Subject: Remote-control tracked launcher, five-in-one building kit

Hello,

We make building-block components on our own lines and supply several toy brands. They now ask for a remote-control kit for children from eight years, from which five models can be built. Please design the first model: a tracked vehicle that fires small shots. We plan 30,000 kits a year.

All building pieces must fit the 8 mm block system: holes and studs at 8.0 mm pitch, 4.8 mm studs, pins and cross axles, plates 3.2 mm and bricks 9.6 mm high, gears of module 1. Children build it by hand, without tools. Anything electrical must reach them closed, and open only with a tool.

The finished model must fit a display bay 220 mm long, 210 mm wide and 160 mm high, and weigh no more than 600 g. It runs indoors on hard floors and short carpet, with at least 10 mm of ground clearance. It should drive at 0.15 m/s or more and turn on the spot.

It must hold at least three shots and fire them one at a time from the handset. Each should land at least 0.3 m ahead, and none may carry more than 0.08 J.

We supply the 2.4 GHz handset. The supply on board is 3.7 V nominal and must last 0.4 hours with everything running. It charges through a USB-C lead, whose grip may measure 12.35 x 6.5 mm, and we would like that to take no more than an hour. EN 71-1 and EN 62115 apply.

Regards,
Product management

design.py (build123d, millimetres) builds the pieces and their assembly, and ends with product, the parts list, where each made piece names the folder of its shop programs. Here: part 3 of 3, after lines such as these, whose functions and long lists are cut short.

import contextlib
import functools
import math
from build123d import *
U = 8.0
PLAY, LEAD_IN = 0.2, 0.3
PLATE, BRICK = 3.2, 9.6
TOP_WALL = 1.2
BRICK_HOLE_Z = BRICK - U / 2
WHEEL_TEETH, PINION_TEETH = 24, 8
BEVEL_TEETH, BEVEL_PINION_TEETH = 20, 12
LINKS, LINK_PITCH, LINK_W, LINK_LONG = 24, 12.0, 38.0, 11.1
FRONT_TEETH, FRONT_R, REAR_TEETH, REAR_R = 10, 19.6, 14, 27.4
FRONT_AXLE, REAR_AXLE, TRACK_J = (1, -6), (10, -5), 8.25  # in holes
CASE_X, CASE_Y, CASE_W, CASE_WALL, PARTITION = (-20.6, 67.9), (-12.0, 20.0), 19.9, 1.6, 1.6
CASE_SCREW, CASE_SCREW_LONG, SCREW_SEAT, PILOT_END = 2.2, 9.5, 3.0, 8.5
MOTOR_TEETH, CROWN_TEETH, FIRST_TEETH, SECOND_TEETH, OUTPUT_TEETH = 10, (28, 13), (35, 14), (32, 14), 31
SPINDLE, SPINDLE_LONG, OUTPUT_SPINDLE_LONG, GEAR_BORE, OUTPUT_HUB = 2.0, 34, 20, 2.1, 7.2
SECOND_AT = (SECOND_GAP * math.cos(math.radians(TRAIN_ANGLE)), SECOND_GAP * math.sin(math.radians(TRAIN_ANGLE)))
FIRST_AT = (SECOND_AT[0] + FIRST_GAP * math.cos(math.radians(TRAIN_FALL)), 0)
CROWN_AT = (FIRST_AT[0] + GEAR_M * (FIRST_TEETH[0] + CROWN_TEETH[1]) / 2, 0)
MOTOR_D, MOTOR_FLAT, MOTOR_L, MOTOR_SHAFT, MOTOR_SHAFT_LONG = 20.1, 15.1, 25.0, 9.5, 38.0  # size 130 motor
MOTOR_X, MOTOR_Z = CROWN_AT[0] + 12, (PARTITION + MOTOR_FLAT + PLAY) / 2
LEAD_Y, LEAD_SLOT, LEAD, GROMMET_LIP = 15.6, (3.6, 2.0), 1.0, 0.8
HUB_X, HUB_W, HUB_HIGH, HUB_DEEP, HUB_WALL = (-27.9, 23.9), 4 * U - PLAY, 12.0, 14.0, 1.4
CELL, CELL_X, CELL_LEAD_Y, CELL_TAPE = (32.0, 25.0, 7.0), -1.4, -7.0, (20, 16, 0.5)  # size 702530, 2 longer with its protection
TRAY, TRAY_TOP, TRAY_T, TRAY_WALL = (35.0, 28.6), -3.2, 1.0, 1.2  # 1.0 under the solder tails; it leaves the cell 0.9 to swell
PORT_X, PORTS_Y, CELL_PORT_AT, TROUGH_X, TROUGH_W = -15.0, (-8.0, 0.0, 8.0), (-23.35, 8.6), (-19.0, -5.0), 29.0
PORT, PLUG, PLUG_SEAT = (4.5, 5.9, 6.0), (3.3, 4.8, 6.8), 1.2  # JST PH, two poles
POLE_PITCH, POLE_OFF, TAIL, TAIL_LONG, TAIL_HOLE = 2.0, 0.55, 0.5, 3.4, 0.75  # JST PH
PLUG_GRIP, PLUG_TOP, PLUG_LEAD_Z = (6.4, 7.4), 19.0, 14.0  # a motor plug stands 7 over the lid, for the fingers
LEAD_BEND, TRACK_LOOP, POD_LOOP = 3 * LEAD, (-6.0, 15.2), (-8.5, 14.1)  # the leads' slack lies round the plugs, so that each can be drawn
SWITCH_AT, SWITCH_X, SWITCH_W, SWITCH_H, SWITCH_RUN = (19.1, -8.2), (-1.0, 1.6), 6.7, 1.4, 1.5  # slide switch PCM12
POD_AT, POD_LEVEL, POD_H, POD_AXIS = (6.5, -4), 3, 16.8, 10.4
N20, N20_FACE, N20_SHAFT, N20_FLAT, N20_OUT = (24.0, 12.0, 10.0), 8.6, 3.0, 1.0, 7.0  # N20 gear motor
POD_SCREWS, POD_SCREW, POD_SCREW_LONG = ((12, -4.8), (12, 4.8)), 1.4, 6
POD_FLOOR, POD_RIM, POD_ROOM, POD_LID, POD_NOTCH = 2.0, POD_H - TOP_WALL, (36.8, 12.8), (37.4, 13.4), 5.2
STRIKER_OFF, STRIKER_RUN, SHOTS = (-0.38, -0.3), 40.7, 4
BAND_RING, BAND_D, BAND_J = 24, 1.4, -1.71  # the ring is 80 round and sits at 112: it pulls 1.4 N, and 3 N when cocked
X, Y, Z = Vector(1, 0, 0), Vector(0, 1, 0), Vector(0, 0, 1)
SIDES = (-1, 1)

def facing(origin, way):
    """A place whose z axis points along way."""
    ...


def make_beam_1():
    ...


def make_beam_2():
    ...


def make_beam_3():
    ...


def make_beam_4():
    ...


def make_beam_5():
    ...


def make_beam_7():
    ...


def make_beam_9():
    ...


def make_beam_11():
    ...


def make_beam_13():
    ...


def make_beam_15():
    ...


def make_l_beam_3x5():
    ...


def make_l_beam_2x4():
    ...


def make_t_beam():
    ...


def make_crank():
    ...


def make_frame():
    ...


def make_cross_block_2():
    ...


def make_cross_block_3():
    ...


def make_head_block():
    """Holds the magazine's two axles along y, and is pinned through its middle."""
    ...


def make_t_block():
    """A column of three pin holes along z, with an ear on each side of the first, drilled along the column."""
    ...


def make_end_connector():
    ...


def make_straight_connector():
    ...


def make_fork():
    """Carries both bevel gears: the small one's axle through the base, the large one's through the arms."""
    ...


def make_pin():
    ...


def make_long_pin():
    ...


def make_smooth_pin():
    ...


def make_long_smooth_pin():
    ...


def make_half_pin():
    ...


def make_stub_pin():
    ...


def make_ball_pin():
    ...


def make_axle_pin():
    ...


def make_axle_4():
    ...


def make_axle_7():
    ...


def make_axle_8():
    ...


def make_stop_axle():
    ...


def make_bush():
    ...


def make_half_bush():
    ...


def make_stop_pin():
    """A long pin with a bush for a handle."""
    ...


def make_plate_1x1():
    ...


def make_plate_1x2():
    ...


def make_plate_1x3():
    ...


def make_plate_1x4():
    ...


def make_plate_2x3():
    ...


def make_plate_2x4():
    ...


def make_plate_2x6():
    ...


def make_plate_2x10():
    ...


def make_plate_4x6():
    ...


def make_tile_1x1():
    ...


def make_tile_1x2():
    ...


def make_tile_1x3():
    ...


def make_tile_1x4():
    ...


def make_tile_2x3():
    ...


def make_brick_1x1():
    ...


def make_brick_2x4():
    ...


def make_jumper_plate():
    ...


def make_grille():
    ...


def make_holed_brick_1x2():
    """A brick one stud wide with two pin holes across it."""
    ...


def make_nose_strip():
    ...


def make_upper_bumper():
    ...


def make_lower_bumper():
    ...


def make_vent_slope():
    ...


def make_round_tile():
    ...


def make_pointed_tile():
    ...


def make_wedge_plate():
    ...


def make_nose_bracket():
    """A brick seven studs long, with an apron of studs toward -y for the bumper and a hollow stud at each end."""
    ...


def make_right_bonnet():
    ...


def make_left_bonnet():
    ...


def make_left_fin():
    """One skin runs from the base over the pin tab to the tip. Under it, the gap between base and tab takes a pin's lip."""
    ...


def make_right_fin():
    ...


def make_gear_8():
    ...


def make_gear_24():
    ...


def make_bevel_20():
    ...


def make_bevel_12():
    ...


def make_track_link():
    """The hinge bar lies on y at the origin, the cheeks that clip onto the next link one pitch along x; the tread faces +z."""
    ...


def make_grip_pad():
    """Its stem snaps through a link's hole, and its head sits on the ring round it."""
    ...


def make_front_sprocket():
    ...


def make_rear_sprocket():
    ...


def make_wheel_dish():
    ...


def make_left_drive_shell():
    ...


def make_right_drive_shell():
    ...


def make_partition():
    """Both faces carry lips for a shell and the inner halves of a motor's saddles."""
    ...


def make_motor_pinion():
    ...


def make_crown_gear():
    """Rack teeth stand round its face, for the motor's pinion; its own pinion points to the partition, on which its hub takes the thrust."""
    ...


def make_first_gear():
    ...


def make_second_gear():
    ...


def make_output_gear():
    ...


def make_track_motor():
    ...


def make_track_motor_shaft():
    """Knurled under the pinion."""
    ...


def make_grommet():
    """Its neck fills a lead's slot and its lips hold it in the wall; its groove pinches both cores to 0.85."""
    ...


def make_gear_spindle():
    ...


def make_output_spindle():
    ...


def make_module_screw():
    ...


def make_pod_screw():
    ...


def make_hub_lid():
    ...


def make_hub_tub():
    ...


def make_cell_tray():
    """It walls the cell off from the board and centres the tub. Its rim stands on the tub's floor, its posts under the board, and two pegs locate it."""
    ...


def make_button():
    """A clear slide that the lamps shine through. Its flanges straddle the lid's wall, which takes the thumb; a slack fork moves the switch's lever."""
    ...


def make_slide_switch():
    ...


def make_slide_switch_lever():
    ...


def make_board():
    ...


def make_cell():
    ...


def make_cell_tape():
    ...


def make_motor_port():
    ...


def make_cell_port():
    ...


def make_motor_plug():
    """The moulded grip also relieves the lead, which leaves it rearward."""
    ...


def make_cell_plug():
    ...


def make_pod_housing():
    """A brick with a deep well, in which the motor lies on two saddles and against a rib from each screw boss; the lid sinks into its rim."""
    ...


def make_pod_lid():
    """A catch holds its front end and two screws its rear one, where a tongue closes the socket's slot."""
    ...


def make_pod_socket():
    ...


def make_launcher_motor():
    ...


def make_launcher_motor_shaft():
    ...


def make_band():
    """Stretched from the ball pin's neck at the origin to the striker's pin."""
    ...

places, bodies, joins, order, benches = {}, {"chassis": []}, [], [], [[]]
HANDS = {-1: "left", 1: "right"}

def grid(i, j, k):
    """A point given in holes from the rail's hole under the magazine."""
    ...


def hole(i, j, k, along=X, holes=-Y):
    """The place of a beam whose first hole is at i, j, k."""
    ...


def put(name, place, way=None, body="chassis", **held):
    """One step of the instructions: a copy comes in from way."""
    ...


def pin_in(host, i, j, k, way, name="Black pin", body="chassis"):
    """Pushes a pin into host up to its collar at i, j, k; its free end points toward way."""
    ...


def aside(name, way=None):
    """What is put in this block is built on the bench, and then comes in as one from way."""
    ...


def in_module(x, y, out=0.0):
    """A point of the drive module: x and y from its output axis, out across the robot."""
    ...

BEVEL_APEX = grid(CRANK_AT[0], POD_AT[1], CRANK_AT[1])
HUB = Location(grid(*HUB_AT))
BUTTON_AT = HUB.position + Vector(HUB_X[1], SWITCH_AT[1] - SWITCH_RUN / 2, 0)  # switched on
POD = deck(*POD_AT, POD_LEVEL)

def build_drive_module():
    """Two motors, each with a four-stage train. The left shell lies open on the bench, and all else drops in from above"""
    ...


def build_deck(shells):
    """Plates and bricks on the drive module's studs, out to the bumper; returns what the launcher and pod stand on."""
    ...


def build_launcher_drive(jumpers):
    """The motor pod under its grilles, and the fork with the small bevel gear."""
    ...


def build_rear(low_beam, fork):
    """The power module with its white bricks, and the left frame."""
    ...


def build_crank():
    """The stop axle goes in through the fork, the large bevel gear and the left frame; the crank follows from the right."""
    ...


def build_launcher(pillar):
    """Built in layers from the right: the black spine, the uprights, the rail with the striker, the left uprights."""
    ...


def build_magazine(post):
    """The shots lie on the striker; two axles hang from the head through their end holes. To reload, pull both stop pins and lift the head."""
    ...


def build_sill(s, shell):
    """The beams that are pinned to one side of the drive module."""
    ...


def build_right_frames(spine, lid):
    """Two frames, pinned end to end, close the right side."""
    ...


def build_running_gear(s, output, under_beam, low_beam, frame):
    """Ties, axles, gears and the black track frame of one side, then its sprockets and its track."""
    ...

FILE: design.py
def build_guard(s, carriers):
    """Upright beams reach out through the track from its frame, midway between the sprockets, and carry the plates of the side guard."""
    way = s * Y
    longs = [pin_in(carrier, 5, 5.5 * s, k, way, "Navy long pin") for k, carrier in carriers.items()]
    put("Blue beam 2", hole(5, 6 * s, -6, Z), way, snap=longs)
    upright = put("Blue beam 4", hole(5, 7 * s, -7, Z), way, snap=longs)
    longs = [pin_in(upright, 5, 7.5 * s, k, way, "Navy long pin") for k in (-7, -4)]
    for j in (8, 9):
        upright = put("Blue beam 4", hole(5, j * s, -7, Z), way, snap=longs)
    pins = [pin_in(upright, 5, 9.5 * s, k, way, "Grey half pin") for k in (-6, -5)]

    def layer(i, level, along=X):
        return hole(i, (9.5 + level * PLATE / U) * s, -5, along, way)

    under = put("Blue plate 2x3", hole(5, 9.5 * s, -5.5, Z, way), way, press=pins)
    base = put("Grey plate 2x6", layer(4, 1), way, press=[under])
    put("White pointed tile", layer(2, 2), way, press=[base])
    wedge = put("White wedge plate", layer(4.5, 2), way, press=[base])
    put("Orange tile 1x4", layer(6.5, 2, Z), way, press=[base])
    put("White pointed tile", layer(3, 3), way, press=[wedge])
    put("Orange round tile", layer(5, 3), way, press=[wedge])


def build_top(left_frame, fore_frame, aft_frame):
    """Top beams with their name bricks, and the two upright fins on their connector."""
    rib_pins = {1: [pin_in(fore_frame, i, 3, 1.5, Z, "Navy long pin") for i in (9, 11)]}
    longs = {s: [pin_in(frame, i, j, 1.5, Z, "Navy long pin") for i in (15, 16)] for s, frame, j in ((-1, left_frame, -2), (1, aft_frame, 3))}
    put("Blue beam 11", hole(8, 3, 2, X, Z), Z, snap=rib_pins[1] + longs[1])
    with aside("outrigger", Z):
        ties = {i: put("Blue beam 2", hole(i, -3, 1, Y, Z), Z) for i in (10, 12)}
        put("Blue beam 9", hole(9, -2, 2, X, Z), Z, snap=[pin_in(tie, i, -2, 1.5, Z) for i, tie in ties.items()] + longs[-1])
        outrigger = put("Blue beam 5", hole(8, -3, 2, X, Z), Z, snap=[pin_in(tie, i, -3, 1.5, Z) for i, tie in ties.items()])
    rib_pins[-1] = [pin_in(outrigger, i, -3, 2.5, Z) for i in (9, 11)]
    for s, j in ((-1, -2), (1, 3)):
        brick = put("Blue holed brick 1x2", hole(15.5, j - s * BRICK_HOLE_Z / U, 3, X, s * Y), Z, snap=longs[s])
        put("White tile 1x2", hole(15.5, j + s / 2, 3, X, s * Y), s * Y, press=[brick])
    with aside("upright fins", Z):
        connector = put("Charcoal straight connector", hole(8, 0, 5, Y, X))
        for s, hand in HANDS.items():
            pin = put("Navy axle pin", facing(grid(8, 1.5 * s, 5), -s * Y), s * Y, press=[connector])
            fin = put(f"Blue {hand} fin", hole(6.5, 1.5 * s, 2.5, X, s * Y), s * Y, snap=[pin, *rib_pins[s]])
            pins = [pin_in(fin, 6.5, 2 * s, k, -X, "Grey half pin") for k in (4, 5)]
            plate = put("Blue plate 1x2", hole(6.5, 2 * s, 4.5, Z, -X), -X, press=pins)
            put("White vent slope", hole(6.5 - PLATE / U, 2 * s, 4.5, -Z, -X), -X, press=[plate])


def build_tail(left_frame, right_frame):
    """Cross beams tie the rear frames together; a T block on each side carries a flat fin."""
    for k, names, first in ((0, ("Black beam 7", "Grey beam 7"), -3), (-4, ("Black beam 9", "Black beam 9"), -4)):
        longs = [pin_in(frame, 17.5, j, k, X, "Navy long pin") for frame, j in ((left_frame, -2), (right_frame, 3))]
        tie = put(names[0], hole(18, first, k, Y, X), X, snap=longs)
        ends = [pin_in(tie, 18.5, first * s, k, X) for s in SIDES if k]
        put(names[1], hole(19, first, k, Y, X), X, snap=longs + ends)
        if k == 0:
            rear_stop = tie
    long = pin_in(left_frame, 17, -2.5, -1, -Y, "Navy long pin")
    post = put("Blue beam 7", hole(17, -3, -4, Z), -Y, snap=[long, pin_in(left_frame, 17, -2.5, 1, -Y)])
    through = pin_in(post, 17, -3.5, 0, -Y, "Navy long pin")
    block = put("Blue T block", hole(17, -4, 1, -Z), -Y, snap=[long, through])
    put("Blue right fin", hole(17.5, -4.5, -0.5, -Y, Z), -Y, snap=[through, pin_in(block, 17, -4.5, 1, -Y)])
    through = pin_in(right_frame, 17, 3.5, 1, Y, "Black long pin")
    block = put("Blue T block", hole(17, 4, 1, -Z), Y, snap=[through, pin_in(right_frame, 17, 3.5, -1, Y)])
    put("Blue left fin", hole(17.5, 4.5, -0.5, Y, Z), Y, snap=[through, pin_in(block, 17, 4.5, 0, Y)])
    return rear_stop


def build():
    """The whole robot, in the order of its instructions; returns the copies that meet as the launcher works."""
    shells, outputs = build_drive_module()
    sills = {-1: build_sill(-1, shells[-1])}
    carriers = {-1: build_running_gear(-1, outputs[-1], *sills[-1], None)}
    pillar, jumpers = build_deck(shells)
    fork = build_launcher_drive(jumpers)
    lid, left_frame = build_rear(sills[-1][1], fork)
    roller = build_crank()
    launcher = build_launcher(pillar)
    fore_frame, aft_frame = build_right_frames(launcher["spine"], lid)
    carriers[1] = build_running_gear(1, outputs[1], *build_sill(1, shells[1]), fore_frame)
    for s in SIDES:
        build_guard(s, carriers[s])
    build_top(left_frame, fore_frame, aft_frame)
    rear_stop = build_tail(left_frame, aft_frame)
    shot = build_magazine(launcher["post"])
    order.extend(benches[0])
    return dict(launcher, roller=roller, shot=shot, rear_stop=rear_stop)


# ---------------------------------------------------------------- the product

COLOURS = {"Blue": "#5b8fd0", "Navy": "#1f2aa0", "Black": "#1b1b1b", "Charcoal": "#555555", "Grey": "#a6a6a6", "White": "#efeff2", "Orange": "#e8692a", "Red": "#d01820", "Tan": "#dccb98"}
OF_ACETAL = {"pin", "axle", "bush", "gear", "pinion", "bevel", "link", "socket"}
OF_TPE = {"pad", "grommet"}
TRACK_MOTOR, LAUNCHER_MOTOR = "DC motor size 130, 3.7 V 1.5 W, 13000 rpm, knurled shaft, suppressed", "N20 gear motor 150:1, 3.7 V 1.5 W, 130 rpm, shaft 3 x 7, suppressed"
SLIDE_SWITCH = "slide switch PCM12, 6 V 0.3 A"
BOUGHT = {
    "Track motor": {"bought": TRACK_MOTOR, "finish": "zinc steel", "grams": 15},
    "Track motor shaft": {"bought": TRACK_MOTOR, "finish": "steel", "grams": 0.8},
    "Launcher motor": {"bought": LAUNCHER_MOTOR, "finish": "zinc steel", "grams": 9},
    "Launcher motor shaft": {"bought": LAUNCHER_MOTOR, "finish": "steel", "grams": 0.8},
    "Gear spindle": {"bought": f"ground steel shaft {SPINDLE:g} x {SPINDLE_LONG}", "finish": "steel", "grams": 0.8},
    "Output spindle": {"bought": f"ISO2338 {SPINDLE:g}x{OUTPUT_SPINDLE_LONG}"},
    "Module screw": {"bought": f"TAPPING {CASE_SCREW}x{CASE_SCREW_LONG}"},
    "Pod screw": {"bought": f"TAPPING {POD_SCREW}x{POD_SCREW_LONG}"},
    "Cell": {"bought": "lithium polymer cell 702530, 3.7 V 0.5 Ah, 10 C, with protection and thermistor 10k B3435", "finish": "aluminium", "grams": 11},
    "Cell tape": {"bought": "double-sided foam tape {} x {} x {}".format(*CELL_TAPE), "finish": "white rubber", "material": "foam", "grams": 0.1},
    "Cell port": {"bought": "JST PH header B3B-PH-K, 2 A", "finish": "white plastic", "material": "PA6", "grams": 0.2},
    "Cell plug": {"bought": "JST PH plug PHR-3, 2 A", "finish": "white plastic", "material": "PA6", "grams": 0.1},
    "Motor port": {"bought": "JST PH header B2B-PH-K, 2 A", "finish": "white plastic", "material": "PA6", "grams": 0.1},
    "Motor plug": {"bought": "JST PH plug, two poles, 2 A, right-angled, moulded onto its lead", "finish": "black plastic", "material": "PA6", "grams": 0.7},
    "Slide switch": {"bought": SLIDE_SWITCH, "finish": "zinc steel", "grams": 0.1},
    "Slide switch lever": {"bought": SLIDE_SWITCH, "finish": "black plastic", "grams": 0.01},
    "Band": {"bought": f"silicone rubber band {BAND_RING} x {BAND_D}", "finish": "white plastic", "material": "silicone", "grams": 0.2},
}


def listed(name):
    """A moulded piece is named by its colour and its mould."""
    if name in BOUGHT:
        return BOUGHT[name]
    if name == "Board":
        return {"folder": "board", "material": "FR4", "finish": "green"}
    colour, *words = name.split()
    if colour == "Clear":
        return {"folder": "_".join(words), "material": "PC", "finish": "clear"}
    material = "TPE" if OF_TPE & set(words) else "acetal (POM)" if OF_ACETAL & set(words) else "ABS"
    return {"folder": "_".join(words).lower(), "material": material, "finish": f"{COLOURS[colour]} plastic"}


def hinge(name, at, axis=Y):
    return {"name": name, "type": "hinge", "on": "chassis", "moves": name, "at": list(at), "axis": list(axis)}


def track_joints(s):
    hand = HANDS[s]
    axles = {"front axle": grid(FRONT_AXLE[0], s * TRACK_J, FRONT_AXLE[1]), "rear axle": grid(REAR_AXLE[0], s * TRACK_J, REAR_AXLE[1])}
    gears = {name: in_module(*at, s * U / 2) for name, at in (("output", (0, 0)), ("second gear", SECOND_AT), ("first gear", FIRST_AT), ("crown gear", CROWN_AT))}
    return [hinge(f"{hand} {name}", at) for name, at in (axles | gears).items()] + [hinge(f"{hand} rotor", in_module(MOTOR_X, 0, s * MOTOR_Z), X)]


def track_couples(s):
    """From the front axle back to the motor: 3 x 2.21 x 2.29 x 2.69 x 2.8, or 114 to 1."""
    hand, n = HANDS[s], 1 + (s > 0)
    train = (("front axle", "Black gear 24", None, WHEEL_TEETH), ("output", "Black gear 8", PINION_TEETH, OUTPUT_TEETH), ("second gear", "White second gear", *SECOND_TEETH[::-1]),
             ("first gear", "White first gear", *FIRST_TEETH[::-1]), ("crown gear", "White crown gear", *CROWN_TEETH[::-1]), ("rotor", "White motor pinion", MOTOR_TEETH, None))
    return [{"follows": f"{hand} {fast}", "drive": f"{hand} {slow}", "ratio": (s if fast == "rotor" else -1) * wheel_teeth / pinion_teeth, "between": [f"{pinion}-{n}", f"{'Orange output gear' if slow == 'output' else wheel}-{n}"]}
            for (slow, wheel, _, wheel_teeth), (fast, pinion, pinion_teeth, _) in zip(train, train[1:])]


def track_chain(s):
    """The closed track travels with the teeth of both sprockets, and turns the rear one."""
    hand, n = HANDS[s], 1 + (s > 0)
    couple = {"follows": f"{hand} rear axle", "drive": f"{hand} front axle", "ratio": FRONT_TEETH / REAR_TEETH, "between": [f"Blue rear sprocket-{n}", f"Blue front sprocket-{n}"]}
    return [couple | {"belt": f"Black track link-{(n - 1) * LINKS + link + 1}"} for link in range(LINKS)]


def core(*points):
    return {"d": LEAD, "finish": "black rubber", "through": [["chassis", list(point)] for point in points]}


def lead(*runs, cores=2):
    """Cores side by side; each run gives the direction in which they lie apart, then its points."""
    return [core(*(point + apart * (n - (cores - 1) / 2) * LEAD for apart, *points in runs for point in points)) for n in range(cores)]


def bent(*corners):
    """Points along a run whose corners are bent round."""
    run = FilletPolyline(*corners, radius=LEAD_BEND)
    points = [corners[0]]
    for edge in run.edges():
        steps = 4 if edge.geom_type == GeomType.CIRCLE else 1
        points += [edge @ (n / steps) for n in range(1, steps + 1)]
    return points


def to_plug(n, s, loop):
    """The corners of a loop over the power module's lid: along side s of the plugs, across behind them, and into the rear of a plug's grip."""
    x, y = loop
    return [HUB.position + Vector(*corner, PLUG_LEAD_Z) for corner in ((x, s * y), (x, PORTS_Y[n]), (PORT_X + PLUG_GRIP[0] / 2, PORTS_Y[n]))]


def track_lead(s):
    back, out = MOTOR_X + MOTOR_L, s * (PARTITION + LEAD) / 2
    terminal = [in_module(*point) for point in ((back, 7.5, 3 * out), (back + 1.2, 9, 2.6 * out), (back, 12.5, 2.2 * out))]
    grommet, turn = (in_module(x, LEAD_Y, out) for x in (back + 1, CASE_X[1] + 2 + LEAD_BEND))
    loop = to_plug(1 + (s > 0), s, TRACK_LOOP)
    return lead((s * Y, *terminal), (Z, *bent(grommet, turn, Vector(turn.X, loop[0].Y, loop[0].Z), *loop)))


def pod_lead():
    back, low = N20_FACE - N20[0] - 0.7, POD_FLOOR + TOP_WALL + LEAD / 2
    under_motor = [POD.position + Vector(point) for point in ((back, 4, POD_AXIS), (back, 4.4, low + 2), (back + 2, 4.4, low), (-3, 3.6, low))]
    window = [POD.position + Vector(0, y, low) for y in (U - 3, U + 2)]
    loop = to_plug(0, -1, POD_LOOP)
    down = bent(grid(12.4, -1.3, -3.2), HUB.position + Vector(PORT_X, -POD_LOOP[1], PLUG_LEAD_Z), *loop)
    return lead((Y, *under_motor), (-X, *window), (Y, grid(7.2, -2, -2.1), grid(10, -2, -2.3)), (Z, *down))


def cell_lead():
    """Plus, minus and thermistor leave the tray by its notch, and run along its front to the plug."""
    front, (x, y), low = CELL_X - TRAY[0] / 2 - LEAD / 2 - PLAY, CELL_PORT_AT, HUB_WALL - HUB_DEEP + LEAD
    along = ((CELL_X - CELL[0] / 2, CELL_LEAD_Y - 1, low + 2), (front + 0.4, CELL_LEAD_Y, low + 2), (front, CELL_LEAD_Y + 3, low + 2), (front, y - 5, low + 2))
    into = ((front - 1, y, low), (x + 0.8, y, low + 0.4), (x, y, low + 2), (x, y, -PLUG_SEAT - PLUG[2]))
    return lead((Z, *(HUB.position + Vector(point) for point in along)), (Y * POLE_PITCH / LEAD, *(HUB.position + Vector(point) for point in into)), cores=3)


if __name__ == "__main__":
    works = build()

    def copies(name, piece):
        return [place * piece for place in places[name]]

    assembly = Compound(children=[
        *copies("Black axle 4", make_axle_4()),  # Black axle 4
        *copies("Black axle 7", make_axle_7()),  # Black axle 7
        *copies("Grey axle 7", make_axle_7()),  # Grey axle 7
        *copies("Grey axle 8", make_axle_8()),  # Grey axle 8
        *copies("Navy axle pin", make_axle_pin()),  # Navy axle pin
        *copies("Black ball pin", make_ball_pin()),  # Black ball pin
        *copies("Blue beam 1", make_beam_1()),  # Blue beam 1
        *copies("Charcoal beam 1", make_beam_1()),  # Charcoal beam 1
        *copies("Blue beam 2", make_beam_2()),  # Blue beam 2
        *copies("Charcoal beam 2", make_beam_2()),  # Charcoal beam 2
        *copies("Blue beam 3", make_beam_3()),  # Blue beam 3
        *copies("Red beam 3", make_beam_3()),  # Red beam 3
        *copies("Black beam 4", make_beam_4()),  # Black beam 4
        *copies("Blue beam 4", make_beam_4()),  # Blue beam 4
        *copies("Blue beam 5", make_beam_5()),  # Blue beam 5
        *copies("Black beam 7", make_beam_7()),  # Black beam 7
        *copies("Blue beam 7", make_beam_7()),  # Blue beam 7
        *copies("Grey beam 7", make_beam_7()),  # Grey beam 7
        *copies("Black beam 9", make_beam_9()),  # Black beam 9
        *copies("Blue beam 9", make_beam_9()),  # Blue beam 9
        *copies("Blue beam 11", make_beam_11()),  # Blue beam 11
        *copies("Black beam 13", make_beam_13()),  # Black beam 13
        *copies("Blue beam 13", make_beam_13()),  # Blue beam 13
        *copies("Black beam 15", make_beam_15()),  # Black beam 15
        *copies("Blue beam 15", make_beam_15()),  # Blue beam 15
        *copies("Grey bevel 12", make_bevel_12()),  # Grey bevel 12
        *copies("Grey bevel 20", make_bevel_20()),  # Grey bevel 20
        *copies("Board", make_board()),  # Board
        *copies("White brick 1x1", make_brick_1x1()),  # White brick 1x1
        *copies("Grey brick 2x4", make_brick_2x4()),  # Grey brick 2x4
        *copies("White brick 2x4", make_brick_2x4()),  # White brick 2x4
        *copies("Grey bush", make_bush()),  # Grey bush
        *copies("Clear button", make_button()),  # Clear button
        *copies("White cell tray", make_cell_tray()),  # White cell tray
        *copies("Blue crank", make_crank()),  # Blue crank
        *copies("Blue cross block 2", make_cross_block_2()),  # Blue cross block 2
        *copies("Blue cross block 3", make_cross_block_3()),  # Blue cross block 3
        *copies("White crown gear", make_crown_gear()),  # White crown gear
        *copies("Blue end connector", make_end_connector()),  # Blue end connector
        *copies("White first gear", make_first_gear()),  # White first gear
        *copies("Blue fork", make_fork()),  # Blue fork
        *copies("Blue frame", make_frame()),  # Blue frame
        *copies("Blue front sprocket", make_front_sprocket()),  # Blue front sprocket
        *copies("Black gear 8", make_gear_8()),  # Black gear 8
        *copies("Black gear 24", make_gear_24()),  # Black gear 24
        *copies("Blue grille", make_grille()),  # Blue grille
        *copies("Orange grip pad", make_grip_pad()),  # Orange grip pad
        *copies("Black grommet", make_grommet()),  # Black grommet
        *copies("Grey half bush", make_half_bush()),  # Grey half bush
        *copies("Grey half pin", make_half_pin()),  # Grey half pin
        *copies("Blue head block", make_head_block()),  # Blue head block

        *copies("Blue holed brick 1x2", make_holed_brick_1x2()),  # Blue holed brick 1x2
        *copies("White hub lid", make_hub_lid()),  # White hub lid
        *copies("White hub tub", make_hub_tub()),  # White hub tub
        *copies("Grey jumper plate", make_jumper_plate()),  # Grey jumper plate
        *copies("White jumper plate", make_jumper_plate()),  # White jumper plate
        *copies("Blue L beam 2x4", make_l_beam_2x4()),  # Blue L beam 2x4
        *copies("Grey L beam 2x4", make_l_beam_2x4()),  # Grey L beam 2x4
        *copies("Orange L beam 3x5", make_l_beam_3x5()),  # Orange L beam 3x5
        *copies("Blue left bonnet", make_left_bonnet()),  # Blue left bonnet
        *copies("Grey left drive shell", make_left_drive_shell()),  # Grey left drive shell
        *copies("Blue left fin", make_left_fin()),  # Blue left fin
        *copies("Black long pin", make_long_pin()),  # Black long pin
        *copies("Navy long pin", make_long_pin()),  # Navy long pin
        *copies("Tan long smooth pin", make_long_smooth_pin()),  # Tan long smooth pin
        *copies("Blue lower bumper", make_lower_bumper()),  # Blue lower bumper
        *copies("White motor pinion", make_motor_pinion()),  # White motor pinion
        *copies("Blue nose bracket", make_nose_bracket()),  # Blue nose bracket
        *copies("Grey nose strip", make_nose_strip()),  # Grey nose strip
        *copies("Orange output gear", make_output_gear()),  # Orange output gear
        *copies("Grey partition", make_partition()),  # Grey partition
        *copies("Black pin", make_pin()),  # Black pin
        *copies("Grey plate 1x1", make_plate_1x1()),  # Grey plate 1x1
        *copies("Blue plate 1x2", make_plate_1x2()),  # Blue plate 1x2
        *copies("Grey plate 1x2", make_plate_1x2()),  # Grey plate 1x2
        *copies("Blue plate 1x3", make_plate_1x3()),  # Blue plate 1x3
        *copies("Blue plate 1x4", make_plate_1x4()),  # Blue plate 1x4
        *copies("Blue plate 2x3", make_plate_2x3()),  # Blue plate 2x3
        *copies("Grey plate 2x3", make_plate_2x3()),  # Grey plate 2x3
        *copies("Blue plate 2x4", make_plate_2x4()),  # Blue plate 2x4
        *copies("White plate 2x4", make_plate_2x4()),  # White plate 2x4
        *copies("Grey plate 2x6", make_plate_2x6()),  # Grey plate 2x6
        *copies("Grey plate 2x10", make_plate_2x10()),  # Grey plate 2x10
        *copies("Blue plate 4x6", make_plate_4x6()),  # Blue plate 4x6
        *copies("Grey pod housing", make_pod_housing()),  # Grey pod housing
        *copies("Grey pod lid", make_pod_lid()),  # Grey pod lid
        *copies("Orange pod socket", make_pod_socket()),  # Orange pod socket
        *copies("White pointed tile", make_pointed_tile()),  # White pointed tile
        *copies("Blue rear sprocket", make_rear_sprocket()),  # Blue rear sprocket
        *copies("Blue right bonnet", make_right_bonnet()),  # Blue right bonnet
        *copies("Grey right drive shell", make_right_drive_shell()),  # Grey right drive shell
        *copies("Blue right fin", make_right_fin()),  # Blue right fin
        *copies("Black round tile", make_round_tile()),  # Black round tile
        *copies("Orange round tile", make_round_tile()),  # Orange round tile
        *copies("White second gear", make_second_gear()),  # White second gear
        *copies("Tan smooth pin", make_smooth_pin()),  # Tan smooth pin
        *copies("Grey stop axle", make_stop_axle()),  # Grey stop axle
        *copies("Grey stop pin", make_stop_pin()),  # Grey stop pin
        *copies("Charcoal straight connector", make_straight_connector()),  # Charcoal straight connector
        *copies("Black stub pin", make_stub_pin()),  # Black stub pin
        *copies("Black T beam", make_t_beam()),  # Black T beam
        *copies("Blue T block", make_t_block()),  # Blue T block
        *copies("Grey tile 1x1", make_tile_1x1()),  # Grey tile 1x1
        *copies("White tile 1x1", make_tile_1x1()),  # White tile 1x1
        *copies("Blue tile 1x2", make_tile_1x2()),  # Blue tile 1x2
        *copies("White tile 1x2", make_tile_1x2()),  # White tile 1x2
        *copies("Blue tile 1x3", make_tile_1x3()),  # Blue tile 1x3
        *copies("Grey tile 1x3", make_tile_1x3()),  # Grey tile 1x3
        *copies("Orange tile 1x4", make_tile_1x4()),  # Orange tile 1x4
        *copies("Grey tile 2x3", make_tile_2x3()),  # Grey tile 2x3
        *copies("Black track link", make_track_link()),  # Black track link
        *copies("Blue upper bumper", make_upper_bumper()),  # Blue upper bumper
        *copies("White vent slope", make_vent_slope()),  # White vent slope
        *copies("White wedge plate", make_wedge_plate()),  # White wedge plate
        *copies("Blue wheel dish", make_wheel_dish()),  # Blue wheel dish
        *copies("Band", make_band()),  # Band
        *copies("Cell", make_cell()),  # Cell
        *copies("Cell plug", make_cell_plug()),  # Cell plug
        *copies("Cell port", make_cell_port()),  # Cell port
        *copies("Cell tape", make_cell_tape()),  # Cell tape
        *copies("Gear spindle", make_gear_spindle()),  # Gear spindle
        *copies("Launcher motor", make_launcher_motor()),  # Launcher motor
        *copies("Launcher motor shaft", make_launcher_motor_shaft()),  # Launcher motor shaft
        *copies("Module screw", make_module_screw()),  # Module screw
        *copies("Motor plug", make_motor_plug()),  # Motor plug
        *copies("Motor port", make_motor_port()),  # Motor port
        *copies("Output spindle", make_output_spindle()),  # Output spindle
        *copies("Pod screw", make_pod_screw()),  # Pod screw
        *copies("Slide switch", make_slide_switch()),  # Slide switch
        *copies("Slide switch lever", make_slide_switch_lever()),  # Slide switch lever
        *copies("Track motor", make_track_motor()),  # Track motor
        *copies("Track motor shaft", make_track_motor_shaft()),  # Track motor shaft
    ])

    DROP, COCKED, FLIGHT, TRIP = STRIKER_OFF[1] + U, 170, 160, 150
    product = {
        "name": "Tracked launcher robot from a five-in-one remote-control building kit",
        "yearly": 30000,
        "pieces": {name: listed(name) for name in places},
        "bodies": bodies,
        "joins": joins,
        "joints": [
            *track_joints(-1), *track_joints(1), hinge("crank", BEVEL_APEX), hinge("pod shaft", BEVEL_APEX, X),
            {"name": "striker", "type": "slide", "on": "chassis", "moves": "striker", "at": list(grid(4, 0, 1)), "axis": list(X), "range": [0, STRIKER_RUN]},
            {"name": "stack", "type": "slide", "on": "chassis", "moves": "stack", "at": list(grid(0, 0, 3)), "axis": list(-Z), "range": [0, DROP]},
            {"name": "shot", "type": "slide", "on": "stack", "moves": "shot", "at": list(grid(0, 0, 2)), "axis": list(-X), "range": [0, FLIGHT], "after": {"crank": COCKED}, "comes_out": True},
            {"name": "button", "type": "slide", "on": "chassis", "moves": "button", "at": list(BUTTON_AT), "axis": list(Y), "range": [0, SWITCH_RUN], "holds_by": ["Slide switch lever-1", "Slide switch-1"]},
        ],
        "stops": [
            {"joint": "striker", "at": 0, "between": [works["side"], works["stop"]]},
            {"joint": "striker", "at": STRIKER_RUN, "between": [works["hook"], works["rear_stop"]]},
            {"joint": "button", "at": 0, "between": ["Clear button-1", "White hub lid-1"]},
            {"joint": "button", "at": SWITCH_RUN, "between": ["Clear button-1", "White hub lid-1"]},
        ],
        "couples": [
            *track_couples(-1), *track_couples(1), *track_chain(-1), *track_chain(1),
            {"follows": "pod shaft", "drive": "crank", "ratio": BEVEL_TEETH / BEVEL_PINION_TEETH, "between": ["Grey bevel 12-1", "Grey bevel 20-1"]},
        ],
        "followers": [
            {"joint": "striker", "between": [works["hook"], works["roller"]], "toward": -1},
            {"joint": "stack", "between": [works["shot"], works["striker"]], "toward": 1},  # it drops, and is never pushed up again
        ],
        "springs": [{"copy": "Band-1", "from": ["chassis", list(grid(-2, BAND_J, 1))], "to": ["striker", list(grid(4, BAND_J, 1) + Vector(STRIKER_OFF[0], 0, STRIKER_OFF[1]))]}],
        "rolls": {"along": list(-X), "wheels": [[f"{hand} {end} axle", f"Blue {end} sprocket-{1 + (s > 0)}"] for s, hand in HANDS.items() for end in ("front", "rear")]},
        # Rated at 0.4 A, peak at stall on a full cell, speed without load. A turn on the spot asks 0.015 N m of a track, and cocking 0.045 of the crank.
        "drives": [
            *[{"joint": f"{hand} front axle", "by": [f"Track motor-{1 + (s > 0)}", f"Track motor shaft-{1 + (s > 0)}"], "rated": 0.05, "peak": 0.17, "speed": 670} for s, hand in HANDS.items()],
            {"joint": "crank", "by": ["Launcher motor-1", "Launcher motor shaft-1"], "rated": 0.08, "peak": 0.2, "speed": 460},
        ],
        # PACK: the cell, 3.7 V, through its three-core lead, its plug and a 2 A resettable fuse.
        # VBAT: PACK through a 4 A MOSFET that the slide switch works; it feeds three DRV8837 bridges of 1.8 A each.
        # +3V0: an MCP1700 regulator on VBAT, 250 mA, for the radio controller and the bridges' logic.
        # VBUS: 5 V at 0.3 A from the USB-C socket, for the charger on PACK and its red lamp; the controller senses it and holds the motors off.
        # Each bridge drives one motor through a resettable fuse of its own (holds 0.4 A, opens at 0.8), its port and its two-core lead.
        # The track motors stall at 1.1 A, the launcher's at 1 A. There are no brakes, encoders or sensors; the slide switch cuts all drives.
        "cables": [*track_lead(-1), *track_lead(1), *pod_lead(), *cell_lead()],
        "order": order,
        "show": [
            {"move": {"roll": TRIP}, "seconds": 1.8},
            {"move": {"roll": TRIP / 2}, "seconds": 1.2},
            {"move": {"crank": COCKED}, "seconds": 1.2},
            {"move": {"crank": 220, "shot": FLIGHT / 2}, "seconds": 0.5, "steady": True},
            {"move": {"crank": 360, "shot": FLIGHT}, "seconds": 0.7, "steady": True},
        ],
        "spec": {
            "size": [200, 183, 141],
            "grams": 500,
            "volts": 3.7,
            "run_hours": 0.4,
        },
    }
